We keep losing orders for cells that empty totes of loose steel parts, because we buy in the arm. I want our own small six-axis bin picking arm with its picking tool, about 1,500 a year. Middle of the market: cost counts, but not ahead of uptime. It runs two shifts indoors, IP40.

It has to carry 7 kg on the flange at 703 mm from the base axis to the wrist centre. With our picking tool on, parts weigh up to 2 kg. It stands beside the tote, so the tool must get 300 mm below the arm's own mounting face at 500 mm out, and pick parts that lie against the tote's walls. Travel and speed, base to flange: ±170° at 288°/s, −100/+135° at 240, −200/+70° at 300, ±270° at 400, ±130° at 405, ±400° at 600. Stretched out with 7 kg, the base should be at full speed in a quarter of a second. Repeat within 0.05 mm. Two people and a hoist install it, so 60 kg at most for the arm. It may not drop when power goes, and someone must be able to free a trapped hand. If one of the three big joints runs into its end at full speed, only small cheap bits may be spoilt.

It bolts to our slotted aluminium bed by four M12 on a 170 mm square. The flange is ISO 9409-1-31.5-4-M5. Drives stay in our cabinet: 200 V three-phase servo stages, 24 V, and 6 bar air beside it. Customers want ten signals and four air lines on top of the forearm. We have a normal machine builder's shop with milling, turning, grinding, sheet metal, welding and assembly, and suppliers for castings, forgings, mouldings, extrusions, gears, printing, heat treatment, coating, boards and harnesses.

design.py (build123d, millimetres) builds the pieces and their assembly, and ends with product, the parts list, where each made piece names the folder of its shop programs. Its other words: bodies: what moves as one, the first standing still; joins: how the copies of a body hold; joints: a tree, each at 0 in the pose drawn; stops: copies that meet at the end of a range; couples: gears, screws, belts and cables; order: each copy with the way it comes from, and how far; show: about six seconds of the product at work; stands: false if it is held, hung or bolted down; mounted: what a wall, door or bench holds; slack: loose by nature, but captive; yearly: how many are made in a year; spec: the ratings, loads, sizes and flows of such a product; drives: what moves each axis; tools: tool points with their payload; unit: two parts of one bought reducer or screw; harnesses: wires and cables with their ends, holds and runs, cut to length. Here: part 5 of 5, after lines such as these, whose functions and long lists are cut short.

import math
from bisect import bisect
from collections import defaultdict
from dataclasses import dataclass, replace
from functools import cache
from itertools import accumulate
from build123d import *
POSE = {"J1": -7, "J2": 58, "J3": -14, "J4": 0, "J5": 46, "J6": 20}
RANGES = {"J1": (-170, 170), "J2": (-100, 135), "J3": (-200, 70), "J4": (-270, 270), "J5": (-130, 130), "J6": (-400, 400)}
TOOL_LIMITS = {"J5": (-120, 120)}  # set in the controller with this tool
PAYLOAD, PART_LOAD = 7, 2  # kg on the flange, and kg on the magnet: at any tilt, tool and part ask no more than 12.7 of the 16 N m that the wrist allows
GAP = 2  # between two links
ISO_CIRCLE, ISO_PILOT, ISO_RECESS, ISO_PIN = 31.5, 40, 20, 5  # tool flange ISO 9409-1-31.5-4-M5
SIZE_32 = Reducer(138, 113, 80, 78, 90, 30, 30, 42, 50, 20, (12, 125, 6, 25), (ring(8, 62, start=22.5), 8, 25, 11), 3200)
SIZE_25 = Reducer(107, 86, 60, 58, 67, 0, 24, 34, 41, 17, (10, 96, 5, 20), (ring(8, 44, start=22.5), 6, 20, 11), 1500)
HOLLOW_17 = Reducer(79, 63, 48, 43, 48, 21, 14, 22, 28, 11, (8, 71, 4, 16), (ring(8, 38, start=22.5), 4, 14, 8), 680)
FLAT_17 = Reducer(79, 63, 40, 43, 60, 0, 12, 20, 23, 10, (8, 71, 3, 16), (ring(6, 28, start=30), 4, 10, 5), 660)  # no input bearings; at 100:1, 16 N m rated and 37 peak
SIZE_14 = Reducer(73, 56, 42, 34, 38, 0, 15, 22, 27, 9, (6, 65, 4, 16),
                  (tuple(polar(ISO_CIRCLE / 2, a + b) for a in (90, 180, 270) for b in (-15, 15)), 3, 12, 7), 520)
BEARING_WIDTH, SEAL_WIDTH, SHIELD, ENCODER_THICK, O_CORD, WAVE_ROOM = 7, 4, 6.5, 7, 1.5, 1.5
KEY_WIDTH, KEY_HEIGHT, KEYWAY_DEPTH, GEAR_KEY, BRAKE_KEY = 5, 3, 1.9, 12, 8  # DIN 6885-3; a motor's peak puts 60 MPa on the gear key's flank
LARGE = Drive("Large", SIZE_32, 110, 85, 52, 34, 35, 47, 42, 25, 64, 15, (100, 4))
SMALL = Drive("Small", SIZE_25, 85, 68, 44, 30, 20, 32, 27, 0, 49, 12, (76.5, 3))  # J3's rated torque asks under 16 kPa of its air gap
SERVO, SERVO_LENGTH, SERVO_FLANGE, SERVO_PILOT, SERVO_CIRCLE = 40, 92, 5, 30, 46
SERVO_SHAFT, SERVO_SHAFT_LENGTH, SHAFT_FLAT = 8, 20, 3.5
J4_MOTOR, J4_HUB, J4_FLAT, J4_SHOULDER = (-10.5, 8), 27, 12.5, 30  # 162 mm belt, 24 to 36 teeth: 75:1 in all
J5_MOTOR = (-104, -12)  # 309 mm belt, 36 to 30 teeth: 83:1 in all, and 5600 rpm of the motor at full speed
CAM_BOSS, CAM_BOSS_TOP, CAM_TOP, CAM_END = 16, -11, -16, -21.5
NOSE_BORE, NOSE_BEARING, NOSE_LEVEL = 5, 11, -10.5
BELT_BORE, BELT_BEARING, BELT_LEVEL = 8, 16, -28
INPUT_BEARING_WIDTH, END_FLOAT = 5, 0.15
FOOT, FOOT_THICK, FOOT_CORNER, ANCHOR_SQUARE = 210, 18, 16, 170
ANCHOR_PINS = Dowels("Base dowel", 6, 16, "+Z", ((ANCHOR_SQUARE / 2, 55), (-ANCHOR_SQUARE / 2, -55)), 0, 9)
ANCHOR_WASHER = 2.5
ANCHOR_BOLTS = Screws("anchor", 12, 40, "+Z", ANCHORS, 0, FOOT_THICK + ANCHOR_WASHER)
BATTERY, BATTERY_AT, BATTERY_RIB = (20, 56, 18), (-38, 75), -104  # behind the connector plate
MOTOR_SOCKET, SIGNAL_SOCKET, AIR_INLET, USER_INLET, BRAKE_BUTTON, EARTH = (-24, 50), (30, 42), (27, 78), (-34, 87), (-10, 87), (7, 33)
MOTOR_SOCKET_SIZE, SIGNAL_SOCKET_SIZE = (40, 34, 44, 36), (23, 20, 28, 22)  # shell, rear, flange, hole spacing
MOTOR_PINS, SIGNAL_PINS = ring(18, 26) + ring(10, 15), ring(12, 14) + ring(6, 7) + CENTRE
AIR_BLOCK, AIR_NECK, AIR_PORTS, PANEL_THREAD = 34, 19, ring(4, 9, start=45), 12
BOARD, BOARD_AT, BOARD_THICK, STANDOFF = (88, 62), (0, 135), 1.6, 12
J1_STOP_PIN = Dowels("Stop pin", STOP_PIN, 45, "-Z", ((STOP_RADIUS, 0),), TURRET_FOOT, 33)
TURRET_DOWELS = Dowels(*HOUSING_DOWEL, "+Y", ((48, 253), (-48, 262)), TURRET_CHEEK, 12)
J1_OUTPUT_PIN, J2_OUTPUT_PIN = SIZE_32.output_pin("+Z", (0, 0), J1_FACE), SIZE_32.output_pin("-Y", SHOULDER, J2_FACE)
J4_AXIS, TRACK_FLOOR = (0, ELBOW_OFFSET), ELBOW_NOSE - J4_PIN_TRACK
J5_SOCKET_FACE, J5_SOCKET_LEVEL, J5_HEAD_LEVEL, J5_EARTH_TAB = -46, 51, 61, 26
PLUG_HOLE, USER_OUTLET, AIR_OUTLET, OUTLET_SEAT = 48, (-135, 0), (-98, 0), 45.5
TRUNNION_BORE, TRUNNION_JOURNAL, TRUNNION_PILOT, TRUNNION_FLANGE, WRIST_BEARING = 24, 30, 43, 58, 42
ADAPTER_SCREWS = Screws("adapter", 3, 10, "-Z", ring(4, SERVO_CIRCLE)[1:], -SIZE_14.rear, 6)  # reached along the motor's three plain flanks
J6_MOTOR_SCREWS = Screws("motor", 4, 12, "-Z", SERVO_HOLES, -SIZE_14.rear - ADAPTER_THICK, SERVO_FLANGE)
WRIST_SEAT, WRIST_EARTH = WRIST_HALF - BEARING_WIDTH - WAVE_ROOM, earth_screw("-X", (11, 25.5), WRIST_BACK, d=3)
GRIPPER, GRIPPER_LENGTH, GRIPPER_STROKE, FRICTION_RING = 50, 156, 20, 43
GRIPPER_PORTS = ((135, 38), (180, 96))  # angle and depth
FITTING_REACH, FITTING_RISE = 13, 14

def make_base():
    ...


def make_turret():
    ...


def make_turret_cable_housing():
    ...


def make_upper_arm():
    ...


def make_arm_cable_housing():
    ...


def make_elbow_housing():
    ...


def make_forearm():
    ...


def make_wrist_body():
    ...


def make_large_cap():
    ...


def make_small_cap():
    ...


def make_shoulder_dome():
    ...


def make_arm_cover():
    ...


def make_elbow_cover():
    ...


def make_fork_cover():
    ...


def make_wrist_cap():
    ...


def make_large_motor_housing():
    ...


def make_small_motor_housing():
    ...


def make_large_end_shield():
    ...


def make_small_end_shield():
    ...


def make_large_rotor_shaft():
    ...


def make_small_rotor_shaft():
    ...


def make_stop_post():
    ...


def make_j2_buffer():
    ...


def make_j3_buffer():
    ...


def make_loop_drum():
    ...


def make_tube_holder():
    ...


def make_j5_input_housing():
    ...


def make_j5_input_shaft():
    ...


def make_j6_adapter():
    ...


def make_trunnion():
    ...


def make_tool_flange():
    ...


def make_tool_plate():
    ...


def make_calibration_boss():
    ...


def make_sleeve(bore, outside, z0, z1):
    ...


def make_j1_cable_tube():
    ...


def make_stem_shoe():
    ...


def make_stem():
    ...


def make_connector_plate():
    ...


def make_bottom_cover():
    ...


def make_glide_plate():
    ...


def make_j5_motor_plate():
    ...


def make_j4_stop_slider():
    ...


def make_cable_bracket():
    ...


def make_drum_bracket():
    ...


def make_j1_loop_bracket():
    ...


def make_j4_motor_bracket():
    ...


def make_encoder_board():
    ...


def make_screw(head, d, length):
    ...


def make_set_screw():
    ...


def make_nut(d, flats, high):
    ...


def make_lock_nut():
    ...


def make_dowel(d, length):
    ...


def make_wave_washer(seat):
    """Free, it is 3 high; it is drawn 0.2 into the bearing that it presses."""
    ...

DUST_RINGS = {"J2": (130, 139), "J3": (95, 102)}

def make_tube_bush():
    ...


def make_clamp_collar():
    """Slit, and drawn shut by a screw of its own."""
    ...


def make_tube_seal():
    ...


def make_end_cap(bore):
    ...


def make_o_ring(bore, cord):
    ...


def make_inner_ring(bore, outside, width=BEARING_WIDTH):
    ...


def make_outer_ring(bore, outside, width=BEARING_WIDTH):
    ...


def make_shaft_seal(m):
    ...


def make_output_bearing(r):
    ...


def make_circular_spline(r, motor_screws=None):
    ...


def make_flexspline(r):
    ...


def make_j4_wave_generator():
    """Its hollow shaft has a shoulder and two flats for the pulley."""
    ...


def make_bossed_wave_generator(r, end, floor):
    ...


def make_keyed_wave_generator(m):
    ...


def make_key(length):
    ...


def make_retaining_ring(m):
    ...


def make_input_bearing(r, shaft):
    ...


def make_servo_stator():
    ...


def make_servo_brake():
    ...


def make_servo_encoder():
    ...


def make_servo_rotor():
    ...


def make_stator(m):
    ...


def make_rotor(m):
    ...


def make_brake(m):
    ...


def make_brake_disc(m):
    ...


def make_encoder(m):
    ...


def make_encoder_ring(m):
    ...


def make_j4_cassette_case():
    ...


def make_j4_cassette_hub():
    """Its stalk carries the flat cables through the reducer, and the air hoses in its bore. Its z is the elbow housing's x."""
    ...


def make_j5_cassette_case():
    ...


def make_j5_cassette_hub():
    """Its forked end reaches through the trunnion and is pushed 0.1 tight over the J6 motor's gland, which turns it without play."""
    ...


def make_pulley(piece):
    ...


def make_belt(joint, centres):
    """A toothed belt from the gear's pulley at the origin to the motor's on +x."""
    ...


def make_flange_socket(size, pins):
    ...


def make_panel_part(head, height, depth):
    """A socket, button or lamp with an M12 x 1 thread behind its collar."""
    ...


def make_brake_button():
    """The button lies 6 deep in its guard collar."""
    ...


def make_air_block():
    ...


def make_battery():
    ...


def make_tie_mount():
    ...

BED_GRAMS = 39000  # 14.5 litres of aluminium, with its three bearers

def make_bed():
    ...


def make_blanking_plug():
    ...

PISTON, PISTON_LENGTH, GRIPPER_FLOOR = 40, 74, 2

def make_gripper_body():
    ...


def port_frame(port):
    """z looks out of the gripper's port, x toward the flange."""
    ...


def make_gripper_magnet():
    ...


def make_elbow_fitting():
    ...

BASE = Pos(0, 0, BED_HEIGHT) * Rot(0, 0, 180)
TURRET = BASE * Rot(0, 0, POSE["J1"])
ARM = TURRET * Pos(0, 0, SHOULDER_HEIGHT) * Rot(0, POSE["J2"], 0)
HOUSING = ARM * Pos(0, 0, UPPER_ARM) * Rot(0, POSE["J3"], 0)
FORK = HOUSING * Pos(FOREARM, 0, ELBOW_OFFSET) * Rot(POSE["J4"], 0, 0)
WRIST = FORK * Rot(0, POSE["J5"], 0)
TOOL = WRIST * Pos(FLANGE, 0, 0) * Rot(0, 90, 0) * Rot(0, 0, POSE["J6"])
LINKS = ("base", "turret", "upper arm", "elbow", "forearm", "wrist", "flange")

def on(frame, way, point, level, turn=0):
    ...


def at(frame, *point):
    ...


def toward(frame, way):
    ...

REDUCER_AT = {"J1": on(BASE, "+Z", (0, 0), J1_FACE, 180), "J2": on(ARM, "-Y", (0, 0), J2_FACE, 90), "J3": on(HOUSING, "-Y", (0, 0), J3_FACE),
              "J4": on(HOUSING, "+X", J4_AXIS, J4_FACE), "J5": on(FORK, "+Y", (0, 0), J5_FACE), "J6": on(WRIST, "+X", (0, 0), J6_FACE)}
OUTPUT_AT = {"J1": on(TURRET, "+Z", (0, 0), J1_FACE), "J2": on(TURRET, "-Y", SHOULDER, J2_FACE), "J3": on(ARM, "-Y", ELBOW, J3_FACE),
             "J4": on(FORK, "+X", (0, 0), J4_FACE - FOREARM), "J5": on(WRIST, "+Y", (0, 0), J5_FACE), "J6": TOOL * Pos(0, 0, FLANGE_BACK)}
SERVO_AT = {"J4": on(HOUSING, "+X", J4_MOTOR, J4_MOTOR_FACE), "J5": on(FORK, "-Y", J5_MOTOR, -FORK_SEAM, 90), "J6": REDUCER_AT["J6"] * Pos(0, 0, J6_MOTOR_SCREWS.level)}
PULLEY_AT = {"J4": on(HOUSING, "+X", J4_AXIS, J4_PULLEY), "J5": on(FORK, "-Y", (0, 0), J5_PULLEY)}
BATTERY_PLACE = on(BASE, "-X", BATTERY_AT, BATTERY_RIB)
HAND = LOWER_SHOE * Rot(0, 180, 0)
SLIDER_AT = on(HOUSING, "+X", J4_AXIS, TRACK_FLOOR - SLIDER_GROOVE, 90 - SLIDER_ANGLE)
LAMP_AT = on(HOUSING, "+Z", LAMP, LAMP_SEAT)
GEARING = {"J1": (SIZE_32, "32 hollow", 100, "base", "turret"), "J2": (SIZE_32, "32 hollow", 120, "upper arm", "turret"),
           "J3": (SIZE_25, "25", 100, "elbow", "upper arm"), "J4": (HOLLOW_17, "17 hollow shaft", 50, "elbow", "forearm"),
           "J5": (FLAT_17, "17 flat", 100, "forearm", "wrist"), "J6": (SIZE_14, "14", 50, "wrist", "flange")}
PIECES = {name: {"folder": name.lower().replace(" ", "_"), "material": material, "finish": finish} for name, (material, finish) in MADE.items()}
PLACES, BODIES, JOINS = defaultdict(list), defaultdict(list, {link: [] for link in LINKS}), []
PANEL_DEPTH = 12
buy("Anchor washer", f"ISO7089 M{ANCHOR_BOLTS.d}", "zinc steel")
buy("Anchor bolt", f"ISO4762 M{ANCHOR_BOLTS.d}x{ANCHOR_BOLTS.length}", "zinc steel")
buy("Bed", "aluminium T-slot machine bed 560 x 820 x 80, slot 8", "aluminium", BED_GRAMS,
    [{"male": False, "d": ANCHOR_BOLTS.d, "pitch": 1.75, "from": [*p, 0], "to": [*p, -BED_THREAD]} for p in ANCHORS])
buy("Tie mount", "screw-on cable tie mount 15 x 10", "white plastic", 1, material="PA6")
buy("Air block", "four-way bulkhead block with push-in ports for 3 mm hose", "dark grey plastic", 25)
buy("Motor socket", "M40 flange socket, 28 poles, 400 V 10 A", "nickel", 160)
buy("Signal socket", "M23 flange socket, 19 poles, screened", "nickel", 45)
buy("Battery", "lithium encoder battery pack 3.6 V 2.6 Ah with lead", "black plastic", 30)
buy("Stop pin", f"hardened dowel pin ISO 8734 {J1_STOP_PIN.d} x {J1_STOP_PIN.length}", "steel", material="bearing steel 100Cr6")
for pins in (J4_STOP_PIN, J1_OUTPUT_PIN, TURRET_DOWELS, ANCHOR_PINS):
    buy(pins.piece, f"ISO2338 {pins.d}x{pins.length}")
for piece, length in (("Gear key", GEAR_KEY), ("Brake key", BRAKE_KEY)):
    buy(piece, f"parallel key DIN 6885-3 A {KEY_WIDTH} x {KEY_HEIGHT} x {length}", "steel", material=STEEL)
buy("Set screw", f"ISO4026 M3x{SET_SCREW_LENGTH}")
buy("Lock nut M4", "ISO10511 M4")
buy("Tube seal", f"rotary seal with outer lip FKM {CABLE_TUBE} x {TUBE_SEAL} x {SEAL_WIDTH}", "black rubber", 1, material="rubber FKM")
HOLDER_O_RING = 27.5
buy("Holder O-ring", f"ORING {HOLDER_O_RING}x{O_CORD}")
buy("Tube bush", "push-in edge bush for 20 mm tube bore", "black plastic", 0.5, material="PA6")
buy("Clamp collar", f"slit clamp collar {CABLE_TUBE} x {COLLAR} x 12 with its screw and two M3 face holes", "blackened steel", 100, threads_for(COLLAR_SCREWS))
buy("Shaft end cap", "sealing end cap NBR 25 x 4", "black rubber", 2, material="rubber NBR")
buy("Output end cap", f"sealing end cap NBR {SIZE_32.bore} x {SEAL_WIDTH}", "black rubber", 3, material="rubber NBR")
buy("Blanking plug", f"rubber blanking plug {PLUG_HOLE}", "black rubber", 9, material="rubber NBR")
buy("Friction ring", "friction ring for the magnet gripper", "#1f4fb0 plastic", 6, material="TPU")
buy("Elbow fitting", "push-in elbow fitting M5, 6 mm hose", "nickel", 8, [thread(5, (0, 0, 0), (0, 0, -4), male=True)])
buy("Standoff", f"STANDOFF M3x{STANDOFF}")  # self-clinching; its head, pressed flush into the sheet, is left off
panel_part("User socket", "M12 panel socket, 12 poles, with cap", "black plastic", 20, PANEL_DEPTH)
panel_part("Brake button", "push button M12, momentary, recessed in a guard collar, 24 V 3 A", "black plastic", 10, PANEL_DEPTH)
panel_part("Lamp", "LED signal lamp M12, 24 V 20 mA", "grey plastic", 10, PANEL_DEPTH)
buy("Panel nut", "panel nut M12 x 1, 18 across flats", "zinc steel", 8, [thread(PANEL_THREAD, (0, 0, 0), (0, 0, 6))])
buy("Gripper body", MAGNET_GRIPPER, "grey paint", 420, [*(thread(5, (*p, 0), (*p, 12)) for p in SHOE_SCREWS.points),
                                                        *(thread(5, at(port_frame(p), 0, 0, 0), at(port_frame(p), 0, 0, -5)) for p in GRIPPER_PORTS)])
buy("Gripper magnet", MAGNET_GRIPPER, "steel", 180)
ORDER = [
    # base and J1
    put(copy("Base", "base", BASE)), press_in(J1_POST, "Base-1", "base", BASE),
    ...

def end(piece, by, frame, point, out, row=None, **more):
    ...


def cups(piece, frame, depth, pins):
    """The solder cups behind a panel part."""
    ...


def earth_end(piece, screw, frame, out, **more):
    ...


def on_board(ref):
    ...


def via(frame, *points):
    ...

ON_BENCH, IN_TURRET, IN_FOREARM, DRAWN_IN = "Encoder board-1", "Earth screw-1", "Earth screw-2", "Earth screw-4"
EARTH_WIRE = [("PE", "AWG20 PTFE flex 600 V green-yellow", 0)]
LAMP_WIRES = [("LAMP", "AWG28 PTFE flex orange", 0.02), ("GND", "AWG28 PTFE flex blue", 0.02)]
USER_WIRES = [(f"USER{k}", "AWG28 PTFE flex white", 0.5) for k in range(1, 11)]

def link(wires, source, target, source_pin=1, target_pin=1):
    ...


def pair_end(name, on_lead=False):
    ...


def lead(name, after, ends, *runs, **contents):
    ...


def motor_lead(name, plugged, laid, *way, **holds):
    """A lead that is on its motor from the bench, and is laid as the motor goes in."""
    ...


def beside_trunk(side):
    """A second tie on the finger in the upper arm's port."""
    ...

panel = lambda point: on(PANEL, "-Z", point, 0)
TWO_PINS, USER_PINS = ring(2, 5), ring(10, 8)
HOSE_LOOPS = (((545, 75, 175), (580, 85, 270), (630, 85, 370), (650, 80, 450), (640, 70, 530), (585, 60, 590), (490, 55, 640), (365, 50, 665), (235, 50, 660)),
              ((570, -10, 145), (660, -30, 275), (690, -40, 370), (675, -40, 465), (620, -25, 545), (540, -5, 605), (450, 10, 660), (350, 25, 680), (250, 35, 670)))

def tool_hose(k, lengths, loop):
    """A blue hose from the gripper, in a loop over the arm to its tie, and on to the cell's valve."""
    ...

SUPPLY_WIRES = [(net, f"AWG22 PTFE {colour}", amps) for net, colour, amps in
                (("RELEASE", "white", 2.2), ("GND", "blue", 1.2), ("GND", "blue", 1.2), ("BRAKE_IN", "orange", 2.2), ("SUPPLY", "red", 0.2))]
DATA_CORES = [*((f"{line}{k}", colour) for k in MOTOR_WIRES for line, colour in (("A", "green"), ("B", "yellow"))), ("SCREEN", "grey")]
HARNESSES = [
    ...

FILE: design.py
    motor_lead("e2", "Large encoder-2", "@J2 unit", 210, *via(ARM, (20, 34, 52), (-4, 22, 100), (-24, 16, 160), (-38, 24, 187)), "port",
               68, *via(ARM, (-40, 73, 197), (-27, 78, 217)), port=beside_trunk(1)),
    motor_lead("m3", "Small encoder-1", "@J3 unit", 80, *via(HOUSING, (32, 44, 14), (36, 46, 46))),
    motor_lead("m4", "J4 motor bracket-1", "@J4 motor set", 135, *via(HOUSING, (84, 15, 14), (69, 10, 31), (66, -14, 32), (62, -36, 38), (66, -40, 54))),
    motor_lead("m5", "J5 motor plate-1", "@J5 motor set", 100, *via(FORK, (-98, 12, 12), (-90, 35, 12), (-88, 50, 8), (-82, 52, -5))),
    motor_lead("e5", "J5 motor plate-1", "@J5 motor set", 115, *via(FORK, (-109, 20, 12), (-123, 17, 12), (-132, 30, 8), (-130, 46, 0), (-128, 54, -16), (-119, 52, -27))),
    motor_lead("m6", "Servo stator-3", "J5 cassette hub-1", 56, *via(WRIST, (1, 28, 0), (2, 44, 0), (4, 58, 0))),
    motor_lead("e6", "Servo stator-3", "J5 cassette hub-1", 83, *via(WRIST, (-16, 24, 0), (-3, 36, 0), (-3, 48, 0))),
    lead("Wrist earth", "J5 cassette hub-1", {"body": earth_end("Wrist earth screw-1", WRIST_EARTH, WRIST, (0, 1, -0.2), after="Wrist earth screw-1"),
                                              "tab": end("J5 cassette hub-1", "spade 2.8", WRIST, (0, J5_HEAD_LEVEL, J5_EARTH_TAB), "-Z")},
         ["body", 108, *via(WRIST, (-49, 26.5, 17), (-46, 24, 9), (-12, 25, 4), (0, 38, 5), (0, 57, 6)), "tab"], wires=link(EARTH_WIRE, "tab", "body")),
    *(tool_hose(k, lengths, loop) for k, (lengths, loop) in enumerate(zip(((1135, 1200), (1220, 1200)), HOSE_LOOPS), 1)),
    lead("Controller link", ON_BENCH, {"socket": cups("Signal socket-1", panel(SIGNAL_SOCKET), 14, SIGNAL_PINS[:18]), "supply": on_board("J7"), "data": on_board("J11")},
         ["socket", 105, at(BASE, -128, 42, 78), "supply"], ["socket", 160, *via(BASE, (-124, 36, 66), (-118, 26, 112), (-124, 8, 146)), "data"], wires=link(SUPPLY_WIRES, "socket", "supply", 14),
         cables=[{"kind": "6x2x0.08 screened twisted pair cable", "d": 4.3, "from": "socket", "to": "data",
                  "cores": [[net, str(pin), str(pin), colour, 0.05] for pin, (net, colour) in enumerate(DATA_CORES, 1)]}]),
    lead("Release button", ON_BENCH, {"button": cups("Brake button-1", panel(BRAKE_BUTTON), PANEL_DEPTH, TWO_PINS), "board": on_board("J9")},
         ["button", 85, at(BASE, -132, 8, 108), "board"], wires=link([("BRAKE", "AWG22 PTFE orange", 2.2), ("RELEASE", "AWG22 PTFE white", 2.2)], "button", "board")),
    lead("Lamp lead", DRAWN_IN, {"lamp": cups("Lamp-1", LAMP_AT, PANEL_DEPTH, TWO_PINS), "plug": pair_end("lamp", True)},
         ["lamp", 110, *via(HOUSING, (36, 10, 62), (24, -14, 58), (28, -34, 60), (38, -26, 66)), "plug"], wires=link(LAMP_WIRES, "plug", "lamp")),
    lead("User lead", "@user outlet", {"socket": {**cups("User socket-2", on(FORK, "+Z", USER_OUTLET, OUTLET_SEAT), PANEL_DEPTH, USER_PINS), "after": "User socket-2"},
                                       "plug": pair_end("user out", True)},
         ["socket", 115, *via(FORK, (-140, 14, 18), (-134, 32, -8), (-130, 48, -18), (-140, 50, -14)), "plug"], wires=link(USER_WIRES, "plug", "socket")),
    lead("Battery", "Battery-1", {"cell": end("Battery-1", "lead", BATTERY_PLACE, (BATTERY[0] / 2, 0, 6), "+X"), "board": on_board("J10")},
         ["cell", 230, *via(BASE, (-98, 0, 76), (-82, 26, 86), (-88, 42, 112), (-112, 32, 130), (-126, 8, 118)), "board"],
         wires=link([("CELL", "AWG26 red", 0.01), ("GND", "AWG26 black", 0.01)], "cell", "board")),
]

if __name__ == "__main__":
    assembly = Compound(children=[
        PLACES["Base"][0] * make_base(),  # Base-1
        *[place * make_large_motor_housing() for place in PLACES["Large motor housing"]],  # Large motor housing
        *[place * make_large_end_shield() for place in PLACES["Large end shield"]],  # Large end shield
        *[place * make_large_rotor_shaft() for place in PLACES["Large rotor shaft"]],  # Large rotor shaft
        PLACES["J1 circular spline"][0] * make_circular_spline(SIZE_32, LARGE.housing_screws),  # J1 circular spline-1
        PLACES["J1 output bearing"][0] * make_output_bearing(SIZE_32),  # J1 output bearing-1
        PLACES["J1 flexspline"][0] * make_flexspline(SIZE_32),  # J1 flexspline-1
        PLACES["J1 wave generator"][0] * make_keyed_wave_generator(LARGE),  # J1 wave generator-1
        *[place * make_o_ring(LARGE.reducer.pilot, O_CORD) for place in PLACES["Large O-ring"]],  # Large O-ring
        *[place * make_shaft_seal(LARGE) for place in PLACES["Large shaft seal"]],  # Large shaft seal
        *[place * make_stator(LARGE) for place in PLACES["Large stator"]],  # Large stator
        *[place * make_rotor(LARGE) for place in PLACES["Large rotor"]],  # Large rotor
        *[place * make_inner_ring(LARGE.journal, LARGE.bearing) for place in PLACES["Bearing 6807 inner ring"]],  # Bearing 6807 inner ring
        *[place * make_outer_ring(LARGE.journal, LARGE.bearing) for place in PLACES["Bearing 6807 outer ring"]],  # Bearing 6807 outer ring
        *[place * make_key(GEAR_KEY) for place in PLACES["Gear key"]],  # Gear key
        *[place * make_key(BRAKE_KEY) for place in PLACES["Brake key"]],  # Brake key
        *[place * make_retaining_ring(LARGE) for place in PLACES["Large retaining ring"]],  # Large retaining ring
        *[place * make_retaining_ring(SMALL) for place in PLACES["Small retaining ring"]],  # Small retaining ring
        *[place * make_wave_washer(LARGE.bearing) for place in PLACES["Large wave washer"]],  # Large wave washer
        *[place * make_brake(LARGE) for place in PLACES["Large brake"]],  # Large brake
        *[place * make_brake_disc(LARGE) for place in PLACES["Large brake disc"]],  # Large brake disc
        *[place * make_encoder(LARGE) for place in PLACES["Large encoder"]],  # Large encoder
        *[place * make_encoder_ring(LARGE) for place in PLACES["Large encoder ring"]],  # Large encoder ring
        PLACES["Turret"][0] * make_turret(),  # Turret-1
        PLACES["Stop pin"][0] * make_dowel(J1_STOP_PIN.d, J1_STOP_PIN.length),  # Stop pin-1
        PLACES["Stop post"][0] * make_stop_post(),  # Stop post-1
        *[place * make_j2_buffer() for place in PLACES["J2 buffer"]],  # J2 buffer
        *[place * make_j3_buffer() for place in PLACES["J3 buffer"]],  # J3 buffer
        *[place * make_dowel(TURRET_DOWELS.d, TURRET_DOWELS.length) for place in PLACES["Housing dowel"]],  # Housing dowel
        *[place * make_dowel(J1_OUTPUT_PIN.d, J1_OUTPUT_PIN.length) for place in PLACES["Output dowel"]],  # Output dowel
        *[place * make_dowel(ANCHOR_PINS.d, ANCHOR_PINS.length) for place in PLACES["Base dowel"]],  # Base dowel

        PLACES["J1 cable tube"][0] * make_j1_cable_tube(),  # J1 cable tube-1
        PLACES["Tube seal"][0] * make_tube_seal(),  # Tube seal-1
        *[place * make_cable_bracket() for place in PLACES["Cable bracket"]],  # Cable bracket
        PLACES["Tube holder"][0] * make_tube_holder(),  # Tube holder-1
        PLACES["Holder O-ring"][0] * make_o_ring(HOLDER_O_RING, O_CORD),  # Holder O-ring-1
        *[place * make_tube_bush() for place in PLACES["Tube bush"]],  # Tube bush
        PLACES["Clamp collar"][0] * make_clamp_collar(),  # Clamp collar-1
        PLACES["J1 loop bracket"][0] * make_j1_loop_bracket(),  # J1 loop bracket-1
        *[place * make_drum_bracket() for place in PLACES["Drum bracket"]],  # Drum bracket
        *[place * make_loop_drum() for place in PLACES["Loop drum"]],  # Loop drum
        *[place * make_large_cap() for place in PLACES["Large cap"]],  # Large cap
        PLACES["Upper arm"][0] * make_upper_arm(),  # Upper arm-1
        PLACES["J2 circular spline"][0] * make_circular_spline(SIZE_32, LARGE.housing_screws),  # J2 circular spline-1
        PLACES["J2 output bearing"][0] * make_output_bearing(SIZE_32),  # J2 output bearing-1
        PLACES["J2 flexspline"][0] * make_flexspline(SIZE_32),  # J2 flexspline-1
        PLACES["J2 wave generator"][0] * make_keyed_wave_generator(LARGE),  # J2 wave generator-1
        PLACES["Shaft end cap"][0] * make_end_cap(LARGE.hollow),  # Shaft end cap-1
        PLACES["Output end cap"][0] * make_end_cap(SIZE_32.bore),  # Output end cap-1
        PLACES["J2 dust ring"][0] * make_sleeve(*DUST_RINGS["J2"], 0, GAP),  # J2 dust ring-1
        *[place * make_tie_mount() for place in PLACES["Tie mount"]],  # Tie mount
        PLACES["Elbow housing"][0] * make_elbow_housing(),  # Elbow housing-1
        PLACES["Small motor housing"][0] * make_small_motor_housing(),  # Small motor housing-1
        PLACES["Small end shield"][0] * make_small_end_shield(),  # Small end shield-1
        PLACES["Small rotor shaft"][0] * make_small_rotor_shaft(),  # Small rotor shaft-1
        PLACES["J3 circular spline"][0] * make_circular_spline(SIZE_25, SMALL.housing_screws),  # J3 circular spline-1
        PLACES["J3 output bearing"][0] * make_output_bearing(SIZE_25),  # J3 output bearing-1
        PLACES["J3 flexspline"][0] * make_flexspline(SIZE_25),  # J3 flexspline-1
        PLACES["J3 wave generator"][0] * make_keyed_wave_generator(SMALL),  # J3 wave generator-1
        PLACES["Small O-ring"][0] * make_o_ring(SMALL.reducer.pilot, O_CORD),  # Small O-ring-1
        PLACES["Small shaft seal"][0] * make_shaft_seal(SMALL),  # Small shaft seal-1
        PLACES["Small stator"][0] * make_stator(SMALL),  # Small stator-1
        PLACES["Small rotor"][0] * make_rotor(SMALL),  # Small rotor-1
        *[place * make_inner_ring(SMALL.journal, SMALL.bearing) for place in PLACES["Bearing 6804 inner ring"]],  # Bearing 6804 inner ring
        *[place * make_outer_ring(SMALL.journal, SMALL.bearing) for place in PLACES["Bearing 6804 outer ring"]],  # Bearing 6804 outer ring
        PLACES["Small wave washer"][0] * make_wave_washer(SMALL.bearing),  # Small wave washer-1
        PLACES["Small brake"][0] * make_brake(SMALL),  # Small brake-1
        PLACES["Small brake disc"][0] * make_brake_disc(SMALL),  # Small brake disc-1
        PLACES["Small encoder"][0] * make_encoder(SMALL),  # Small encoder-1
        PLACES["Small encoder ring"][0] * make_encoder_ring(SMALL),  # Small encoder ring-1
        PLACES["J3 dust ring"][0] * make_sleeve(*DUST_RINGS["J3"], 0, GAP),  # J3 dust ring-1
        PLACES["Small cap"][0] * make_small_cap(),  # Small cap-1
        *[place * make_servo_stator() for place in PLACES["Servo stator"]],  # Servo stator
        *[place * make_servo_brake() for place in PLACES["Servo brake"]],  # Servo brake
        *[place * make_servo_encoder() for place in PLACES["Servo encoder"]],  # Servo encoder
        *[place * make_servo_rotor() for place in PLACES["Servo rotor"]],  # Servo rotor
        PLACES["J4 motor bracket"][0] * make_j4_motor_bracket(),  # J4 motor bracket-1
        *[place * make_lock_nut() for place in PLACES["Lock nut M4"]],  # Lock nut M4
        PLACES["J4 motor pulley"][0] * make_pulley("J4 motor pulley"),  # J4 motor pulley-1
        PLACES["J5 motor pulley"][0] * make_pulley("J5 motor pulley"),  # J5 motor pulley-1
        *[place * make_set_screw() for place in PLACES["Set screw"]],  # Set screw
        PLACES["J4 circular spline"][0] * make_circular_spline(HOLLOW_17),  # J4 circular spline-1
        PLACES["J4 output bearing"][0] * make_output_bearing(HOLLOW_17),  # J4 output bearing-1
        PLACES["J4 flexspline"][0] * make_flexspline(HOLLOW_17),  # J4 flexspline-1
        PLACES["J4 wave generator"][0] * make_j4_wave_generator(),  # J4 wave generator-1
        PLACES["J4 input bearing"][0] * make_input_bearing(HOLLOW_17, J4_SHOULDER),  # J4 input bearing-1
        PLACES["J4 pulley"][0] * make_pulley("J4 pulley"),  # J4 pulley-1
        PLACES["J4 belt"][0] * make_belt("J4", math.dist(J4_MOTOR, J4_AXIS)),  # J4 belt-1
        PLACES["J4 stop slider"][0] * make_j4_stop_slider(),  # J4 stop slider-1
        PLACES["Forearm"][0] * make_forearm(),  # Forearm-1
        *[place * make_dowel(ISO_PIN, 12) for place in PLACES["Dowel"]],  # Dowel
        PLACES["J4 cassette case"][0] * make_j4_cassette_case(),  # J4 cassette case-1
        PLACES["J4 cassette hub"][0] * make_j4_cassette_hub(),  # J4 cassette hub-1
        PLACES["J5 cassette case"][0] * make_j5_cassette_case(),  # J5 cassette case-1
        PLACES["J5 cassette hub"][0] * make_j5_cassette_hub(),  # J5 cassette hub-1
        PLACES["Blanking plug"][0] * make_blanking_plug(),  # Blanking plug-1
        PLACES["Wrist body"][0] * make_wrist_body(),  # Wrist body-1
        PLACES["Wrist cap"][0] * make_wrist_cap(),  # Wrist cap-1
        PLACES["J5 circular spline"][0] * make_circular_spline(FLAT_17),  # J5 circular spline-1
        PLACES["J5 output bearing"][0] * make_output_bearing(FLAT_17),  # J5 output bearing-1
        PLACES["J5 flexspline"][0] * make_flexspline(FLAT_17),  # J5 flexspline-1
        PLACES["J5 wave generator"][0] * make_bossed_wave_generator(FLAT_17, CAM_END, CAM_BOSS_TOP),  # J5 wave generator-1
        PLACES["J5 input shaft"][0] * make_j5_input_shaft(),  # J5 input shaft-1
        PLACES["J5 input housing"][0] * make_j5_input_housing(),  # J5 input housing-1
        PLACES["J5 O-ring"][0] * make_o_ring(FLAT_17.pilot, 1),  # J5 O-ring-1
        PLACES["Bearing 685 inner ring"][0] * make_inner_ring(NOSE_BORE, NOSE_BEARING, INPUT_BEARING_WIDTH),  # Bearing 685 inner ring-1
        PLACES["Bearing 685 outer ring"][0] * make_outer_ring(NOSE_BORE, NOSE_BEARING, INPUT_BEARING_WIDTH),  # Bearing 685 outer ring-1
        PLACES["Bearing 688 inner ring"][0] * make_inner_ring(BELT_BORE, BELT_BEARING, INPUT_BEARING_WIDTH),  # Bearing 688 inner ring-1
        PLACES["Bearing 688 outer ring"][0] * make_outer_ring(BELT_BORE, BELT_BEARING, INPUT_BEARING_WIDTH),  # Bearing 688 outer ring-1
        PLACES["Wrist wave washer"][0] * make_wave_washer(WRIST_BEARING),  # Wrist wave washer-1
        PLACES["Bearing 6806 inner ring"][0] * make_inner_ring(TRUNNION_JOURNAL, WRIST_BEARING),  # Bearing 6806 inner ring-1
        PLACES["Bearing 6806 outer ring"][0] * make_outer_ring(TRUNNION_JOURNAL, WRIST_BEARING),  # Bearing 6806 outer ring-1
        PLACES["Trunnion"][0] * make_trunnion(),  # Trunnion-1
        PLACES["Wrist earth screw"][0] * make_screw("Button", WRIST_EARTH.d, WRIST_EARTH.length),  # Wrist earth screw-1
        PLACES["J5 pulley"][0] * make_pulley("J5 pulley"),  # J5 pulley-1
        PLACES["J5 motor plate"][0] * make_j5_motor_plate(),  # J5 motor plate-1
        PLACES["J5 belt"][0] * make_belt("J5", math.hypot(*J5_MOTOR)),  # J5 belt-1
        *[place * make_panel_part(22, 16, PANEL_DEPTH) for place in PLACES["User socket"]],  # User socket
        PLACES["J6 circular spline"][0] * make_circular_spline(SIZE_14, ADAPTER_SCREWS),  # J6 circular spline-1
        PLACES["J6 output bearing"][0] * make_output_bearing(SIZE_14),  # J6 output bearing-1
        PLACES["J6 flexspline"][0] * make_flexspline(SIZE_14),  # J6 flexspline-1
        PLACES["J6 wave generator"][0] * make_bossed_wave_generator(SIZE_14, 1 - SIZE_14.end, J6_MOTOR_SCREWS.level + SERVO_SHAFT_LENGTH),  # J6 wave generator-1
        PLACES["J6 O-ring"][0] * make_o_ring(SIZE_14.pilot, 1),  # J6 O-ring-1
        PLACES["J6 adapter"][0] * make_j6_adapter(),  # J6 adapter-1
        PLACES["J6 motor O-ring"][0] * make_o_ring(SERVO_PILOT, 1),  # J6 motor O-ring-1
        PLACES["Tool flange"][0] * make_tool_flange(),  # Tool flange-1
        *[place * make_screw("Button", 4, 8) for place in PLACES["Earth screw"]],  # Earth screw
        PLACES["Turret cable housing"][0] * make_turret_cable_housing(),  # Turret cable housing-1
        PLACES["Calibration boss"][0] * make_calibration_boss(),  # Calibration boss-1
        PLACES["Arm cable housing"][0] * make_arm_cable_housing(),  # Arm cable housing-1
        PLACES["Bottom cover"][0] * make_bottom_cover(),  # Bottom cover-1
        PLACES["Glide plate"][0] * make_glide_plate(),  # Glide plate-1
        PLACES["Battery"][0] * make_battery(),  # Battery-1
        PLACES["Connector plate"][0] * make_connector_plate(),  # Connector plate-1
        *[place * make_sleeve(3, 4.2, 0, STANDOFF) for place in PLACES["Standoff"]],  # Standoff
        PLACES["Motor socket"][0] * make_flange_socket(MOTOR_SOCKET_SIZE, MOTOR_PINS),  # Motor socket-1
        PLACES["Signal socket"][0] * make_flange_socket(SIGNAL_SOCKET_SIZE, SIGNAL_PINS),  # Signal socket-1
        *[place * make_air_block() for place in PLACES["Air block"]],  # Air block
        PLACES["Brake button"][0] * make_brake_button(),  # Brake button-1
        *[place * make_nut(PANEL_THREAD, 18, 6) for place in PLACES["Panel nut"]],  # Panel nut
        PLACES["Earth stud"][0] * make_screw("Button", 4, 10),  # Earth stud-1
        PLACES["Encoder board"][0] * make_encoder_board(),  # Encoder board-1
        PLACES["Shoulder dome"][0] * make_shoulder_dome(),  # Shoulder dome-1
        PLACES["Arm cover"][0] * make_arm_cover(),  # Arm cover-1
        PLACES["Elbow cover"][0] * make_elbow_cover(),  # Elbow cover-1
        PLACES["Lamp"][0] * make_panel_part(26, 7, PANEL_DEPTH),  # Lamp-1
        *[place * make_fork_cover() for place in PLACES["Fork cover"]],  # Fork cover
        PLACES["Bed"][0] * make_bed(),  # Bed-1
        *[place * make_sleeve(13, 24, 0, ANCHOR_WASHER) for place in PLACES["Anchor washer"]],  # Anchor washer
        *[place * make_screw("Cap", ANCHOR_BOLTS.d, ANCHOR_BOLTS.length) for place in PLACES["Anchor bolt"]],  # Anchor bolt
        PLACES["Tool plate"][0] * make_tool_plate(),  # Tool plate-1
        PLACES["Stem"][0] * make_stem(),  # Stem-1
        *[place * make_stem_shoe() for place in PLACES["Stem shoe"]],  # Stem shoe
        PLACES["Gripper body"][0] * make_gripper_body(),  # Gripper body-1
        PLACES["Gripper magnet"][0] * make_gripper_magnet(),  # Gripper magnet-1
        PLACES["Friction ring"][0] * make_sleeve(FRICTION_RING - 1, FRICTION_RING + 6, GRIPPER_LENGTH - 10, GRIPPER_LENGTH + 1),  # Friction ring-1
        *[place * make_elbow_fitting() for place in PLACES["Elbow fitting"]],  # Elbow fitting
        *[place * make_screw("Button", 3, 6) for place in PLACES["Button screw M3x6"]],  # Button screw M3x6
        *[place * make_screw("Button", 3, 8) for place in PLACES["Button screw M3x8"]],  # Button screw M3x8
        *[place * make_screw("Button", 3, 16) for place in PLACES["Button screw M3x16"]],  # Button screw M3x16
        *[place * make_screw("Button", 4, 10) for place in PLACES["Button screw M4x10"]],  # Button screw M4x10
        *[place * make_screw("Button", 4, 8) for place in PLACES["Button screw M4x8"]],  # Button screw M4x8
        *[place * make_screw("Cap", 2.5, 8) for place in PLACES["Cap screw M2.5x8"]],  # Cap screw M2.5x8
        *[place * make_screw("Cap", 3, 10) for place in PLACES["Cap screw M3x10"]],  # Cap screw M3x10
        *[place * make_screw("Cap", 3, 12) for place in PLACES["Cap screw M3x12"]],  # Cap screw M3x12
        *[place * make_screw("Cap", 3, 16) for place in PLACES["Cap screw M3x16"]],  # Cap screw M3x16
        *[place * make_screw("Cap", 3, 6) for place in PLACES["Cap screw M3x6"]],  # Cap screw M3x6
        *[place * make_screw("Cap", 3, 8) for place in PLACES["Cap screw M3x8"]],  # Cap screw M3x8
        *[place * make_screw("Cap", 4, 10) for place in PLACES["Cap screw M4x10"]],  # Cap screw M4x10
        *[place * make_screw("Cap", 4, 12) for place in PLACES["Cap screw M4x12"]],  # Cap screw M4x12
        *[place * make_screw("Cap", 4, 14) for place in PLACES["Cap screw M4x14"]],  # Cap screw M4x14
        *[place * make_screw("Cap", 4, 16) for place in PLACES["Cap screw M4x16"]],  # Cap screw M4x16
        *[place * make_screw("Cap", 5, 16) for place in PLACES["Cap screw M5x16"]],  # Cap screw M5x16
        *[place * make_screw("Cap", 5, 20) for place in PLACES["Cap screw M5x20"]],  # Cap screw M5x20
        PLACES["Cap screw M5x30"][0] * make_screw("Cap", 5, 30),  # Cap screw M5x30-1
        *[place * make_screw("Cap", 6, 20) for place in PLACES["Cap screw M6x20"]],  # Cap screw M6x20
        *[place * make_screw("Cap", 6, 25) for place in PLACES["Cap screw M6x25"]],  # Cap screw M6x25
        *[place * make_screw("Cap", 8, 25) for place in PLACES["Cap screw M8x25"]],  # Cap screw M8x25
    ])

AXES = {"J1": (TURRET, "+Z"), "J2": (ARM, "+Y"), "J3": (HOUSING, "+Y"), "J4": (FORK, "+X"), "J5": (WRIST, "+Y"), "J6": (TOOL, "+Z")}
AXIS_POINTS = {"J1": OUTPUT_AT["J1"], "J2": ARM, "J3": HOUSING, "J4": OUTPUT_AT["J4"], "J5": WRIST, "J6": OUTPUT_AT["J6"]}
# joint: stator, rotor, rated and peak N m, degrees a second
DRIVES = {"J1": ("Large stator-1", "Large rotor-1", 165, 400, 288), "J2": ("Large stator-2", "Large rotor-2", 178, 450, 240),
          "J3": ("Small stator-1", "Small rotor-1", 87, 200, 300), "J4": ("Servo stator-1", "Servo rotor-1", 16, 44, 400),
          "J5": ("Servo stator-2", "Servo rotor-2", 16, 37, 405), "J6": ("Servo stator-3", "Servo rotor-3", 7, 23, 600)}
INPUTS = {joint: f"{joint} input" if joint in PULLEY_AT else f"{joint} rotor" for joint in AXES}


def hinge(name, fixed, moves, place, joint):
    return {"name": name, "type": "hinge", "on": fixed, "moves": moves, "at": at(place, 0, 0, 0), "axis": toward(*AXES[joint])}


product = {
    "name": "Six-axis bin picking arm, 7 kg / 0.7 m",
    "yearly": 1500,
    "pieces": PIECES,
    "bodies": dict(BODIES),
    "joins": JOINS,
    "joints": [
        *({**hinge(j, LINKS[k], LINKS[k + 1], AXIS_POINTS[j], j), "range": [end - POSE[j] for end in RANGES[j]]} for k, j in enumerate(AXES)),
        *(hinge(INPUTS[j], GEARING[j][3], INPUTS[j], REDUCER_AT[j] * Pos(0, 0, -GEARING[j][0].end), j) for j in AXES),
        *(hinge(f"{j} rotor", GEARING[j][3], f"{j} rotor", SERVO_AT[j], j) for j in PULLEY_AT),
        {**hinge("J4 stop", "elbow", "J4 stop", SLIDER_AT, "J4"), "slack": True},  # past 168 degrees of J4, the forearm's dowel pushes it along
        {"name": "magnet", "type": "slide", "on": "flange", "moves": "magnet", "at": at(HAND, 0, 0, GRIPPER_LENGTH - PISTON_LENGTH), "axis": toward(HAND, "-Z"), "range": [0, GRIPPER_STROKE]},
    ],
    "stops": [{"joint": "magnet", "at": end, "between": ["Gripper magnet-1", "Gripper body-1"]} for end in (0, GRIPPER_STROKE)],
    "couples": [
        *({"follows": INPUTS[j], "drive": j, "ratio": GEARING[j][2] * (-1 if GEARING[j][3] == LINKS[k] else 1),
           "between": [f"{j} wave generator-1", f"{j} flexspline-1"], "unit": True} for k, j in enumerate(AXES)),
        *({"follows": f"{j} rotor", "drive": f"{j} input", "between": [f"{j} motor pulley-1", f"{j} pulley-1"], "belt": f"{j} belt-1"} for j in PULLEY_AT),
    ],
    "drives": [*({"joint": j, "by": [stator, rotor], "rated": rated, "peak": peak, "speed": speed, "brake": True} for j, (stator, rotor, rated, peak, speed) in DRIVES.items()),
               {"joint": "magnet", "by": ["Gripper body-1", "Gripper magnet-1"], "rated": 600, "peak": 750, "speed": 200}],
    "tools": [{"on": "Tool flange-1", "at": at(TOOL, 0, 0, 0), "payload_kg": PAYLOAD},
              {"on": "Gripper body-1", "at": at(HAND, 0, 0, GRIPPER_LENGTH), "payload_kg": PART_LOAD,
               "limits": {j: [end - POSE[j] for end in ends] for j, ends in TOOL_LIMITS.items()}}],
    "harnesses": HARNESSES,
    "order": ORDER,
    "show": [
        {"move": {"J2": -32, "J3": -2, "J5": 34}, "seconds": 1},
        {"move": {"J1": 68, "J4": 35, "J6": 120}, "seconds": 1.2},
        {"move": {"J2": -8, "J3": 2, "J4": 0, "J5": 6}, "seconds": 0.8},
        {"move": {"magnet": GRIPPER_STROKE}, "seconds": 0.3},
        {"move": {"J2": -45, "J3": 22, "J5": 23}, "seconds": 0.8},
        {"move": {"J1": 0, "J4": -40, "J6": -60}, "seconds": 1.2},
        {"move": {"J2": 0, "J3": 0, "J4": 0, "J5": 0, "J6": 0}, "seconds": 1},
        {"move": {"magnet": 0}, "seconds": 0.3},
    ],
    "stands": False,
    "mounted": ["Bed-1"],  # bolted to the floor
    "spec": {"grams": 52000 + 1400 + BED_GRAMS,  # the arm, an estimate of the tool, and the bed
             "flows": [{"of": "air", "bar": 6, "in": at(HAND * port_frame(port), FITTING_RISE - 2, 0, FITTING_REACH), "out": at(HAND * port_frame(port), 0, 0, -5.5), "bore": 2}
                       for port in GRIPPER_PORTS],  # from each hose into the gripper
             "ip": 40, "mates": [["Tool flange-1", f"PCD {ISO_CIRCLE}"], ["Base-1", f"holes {ANCHOR_SQUARE}"]]},
}
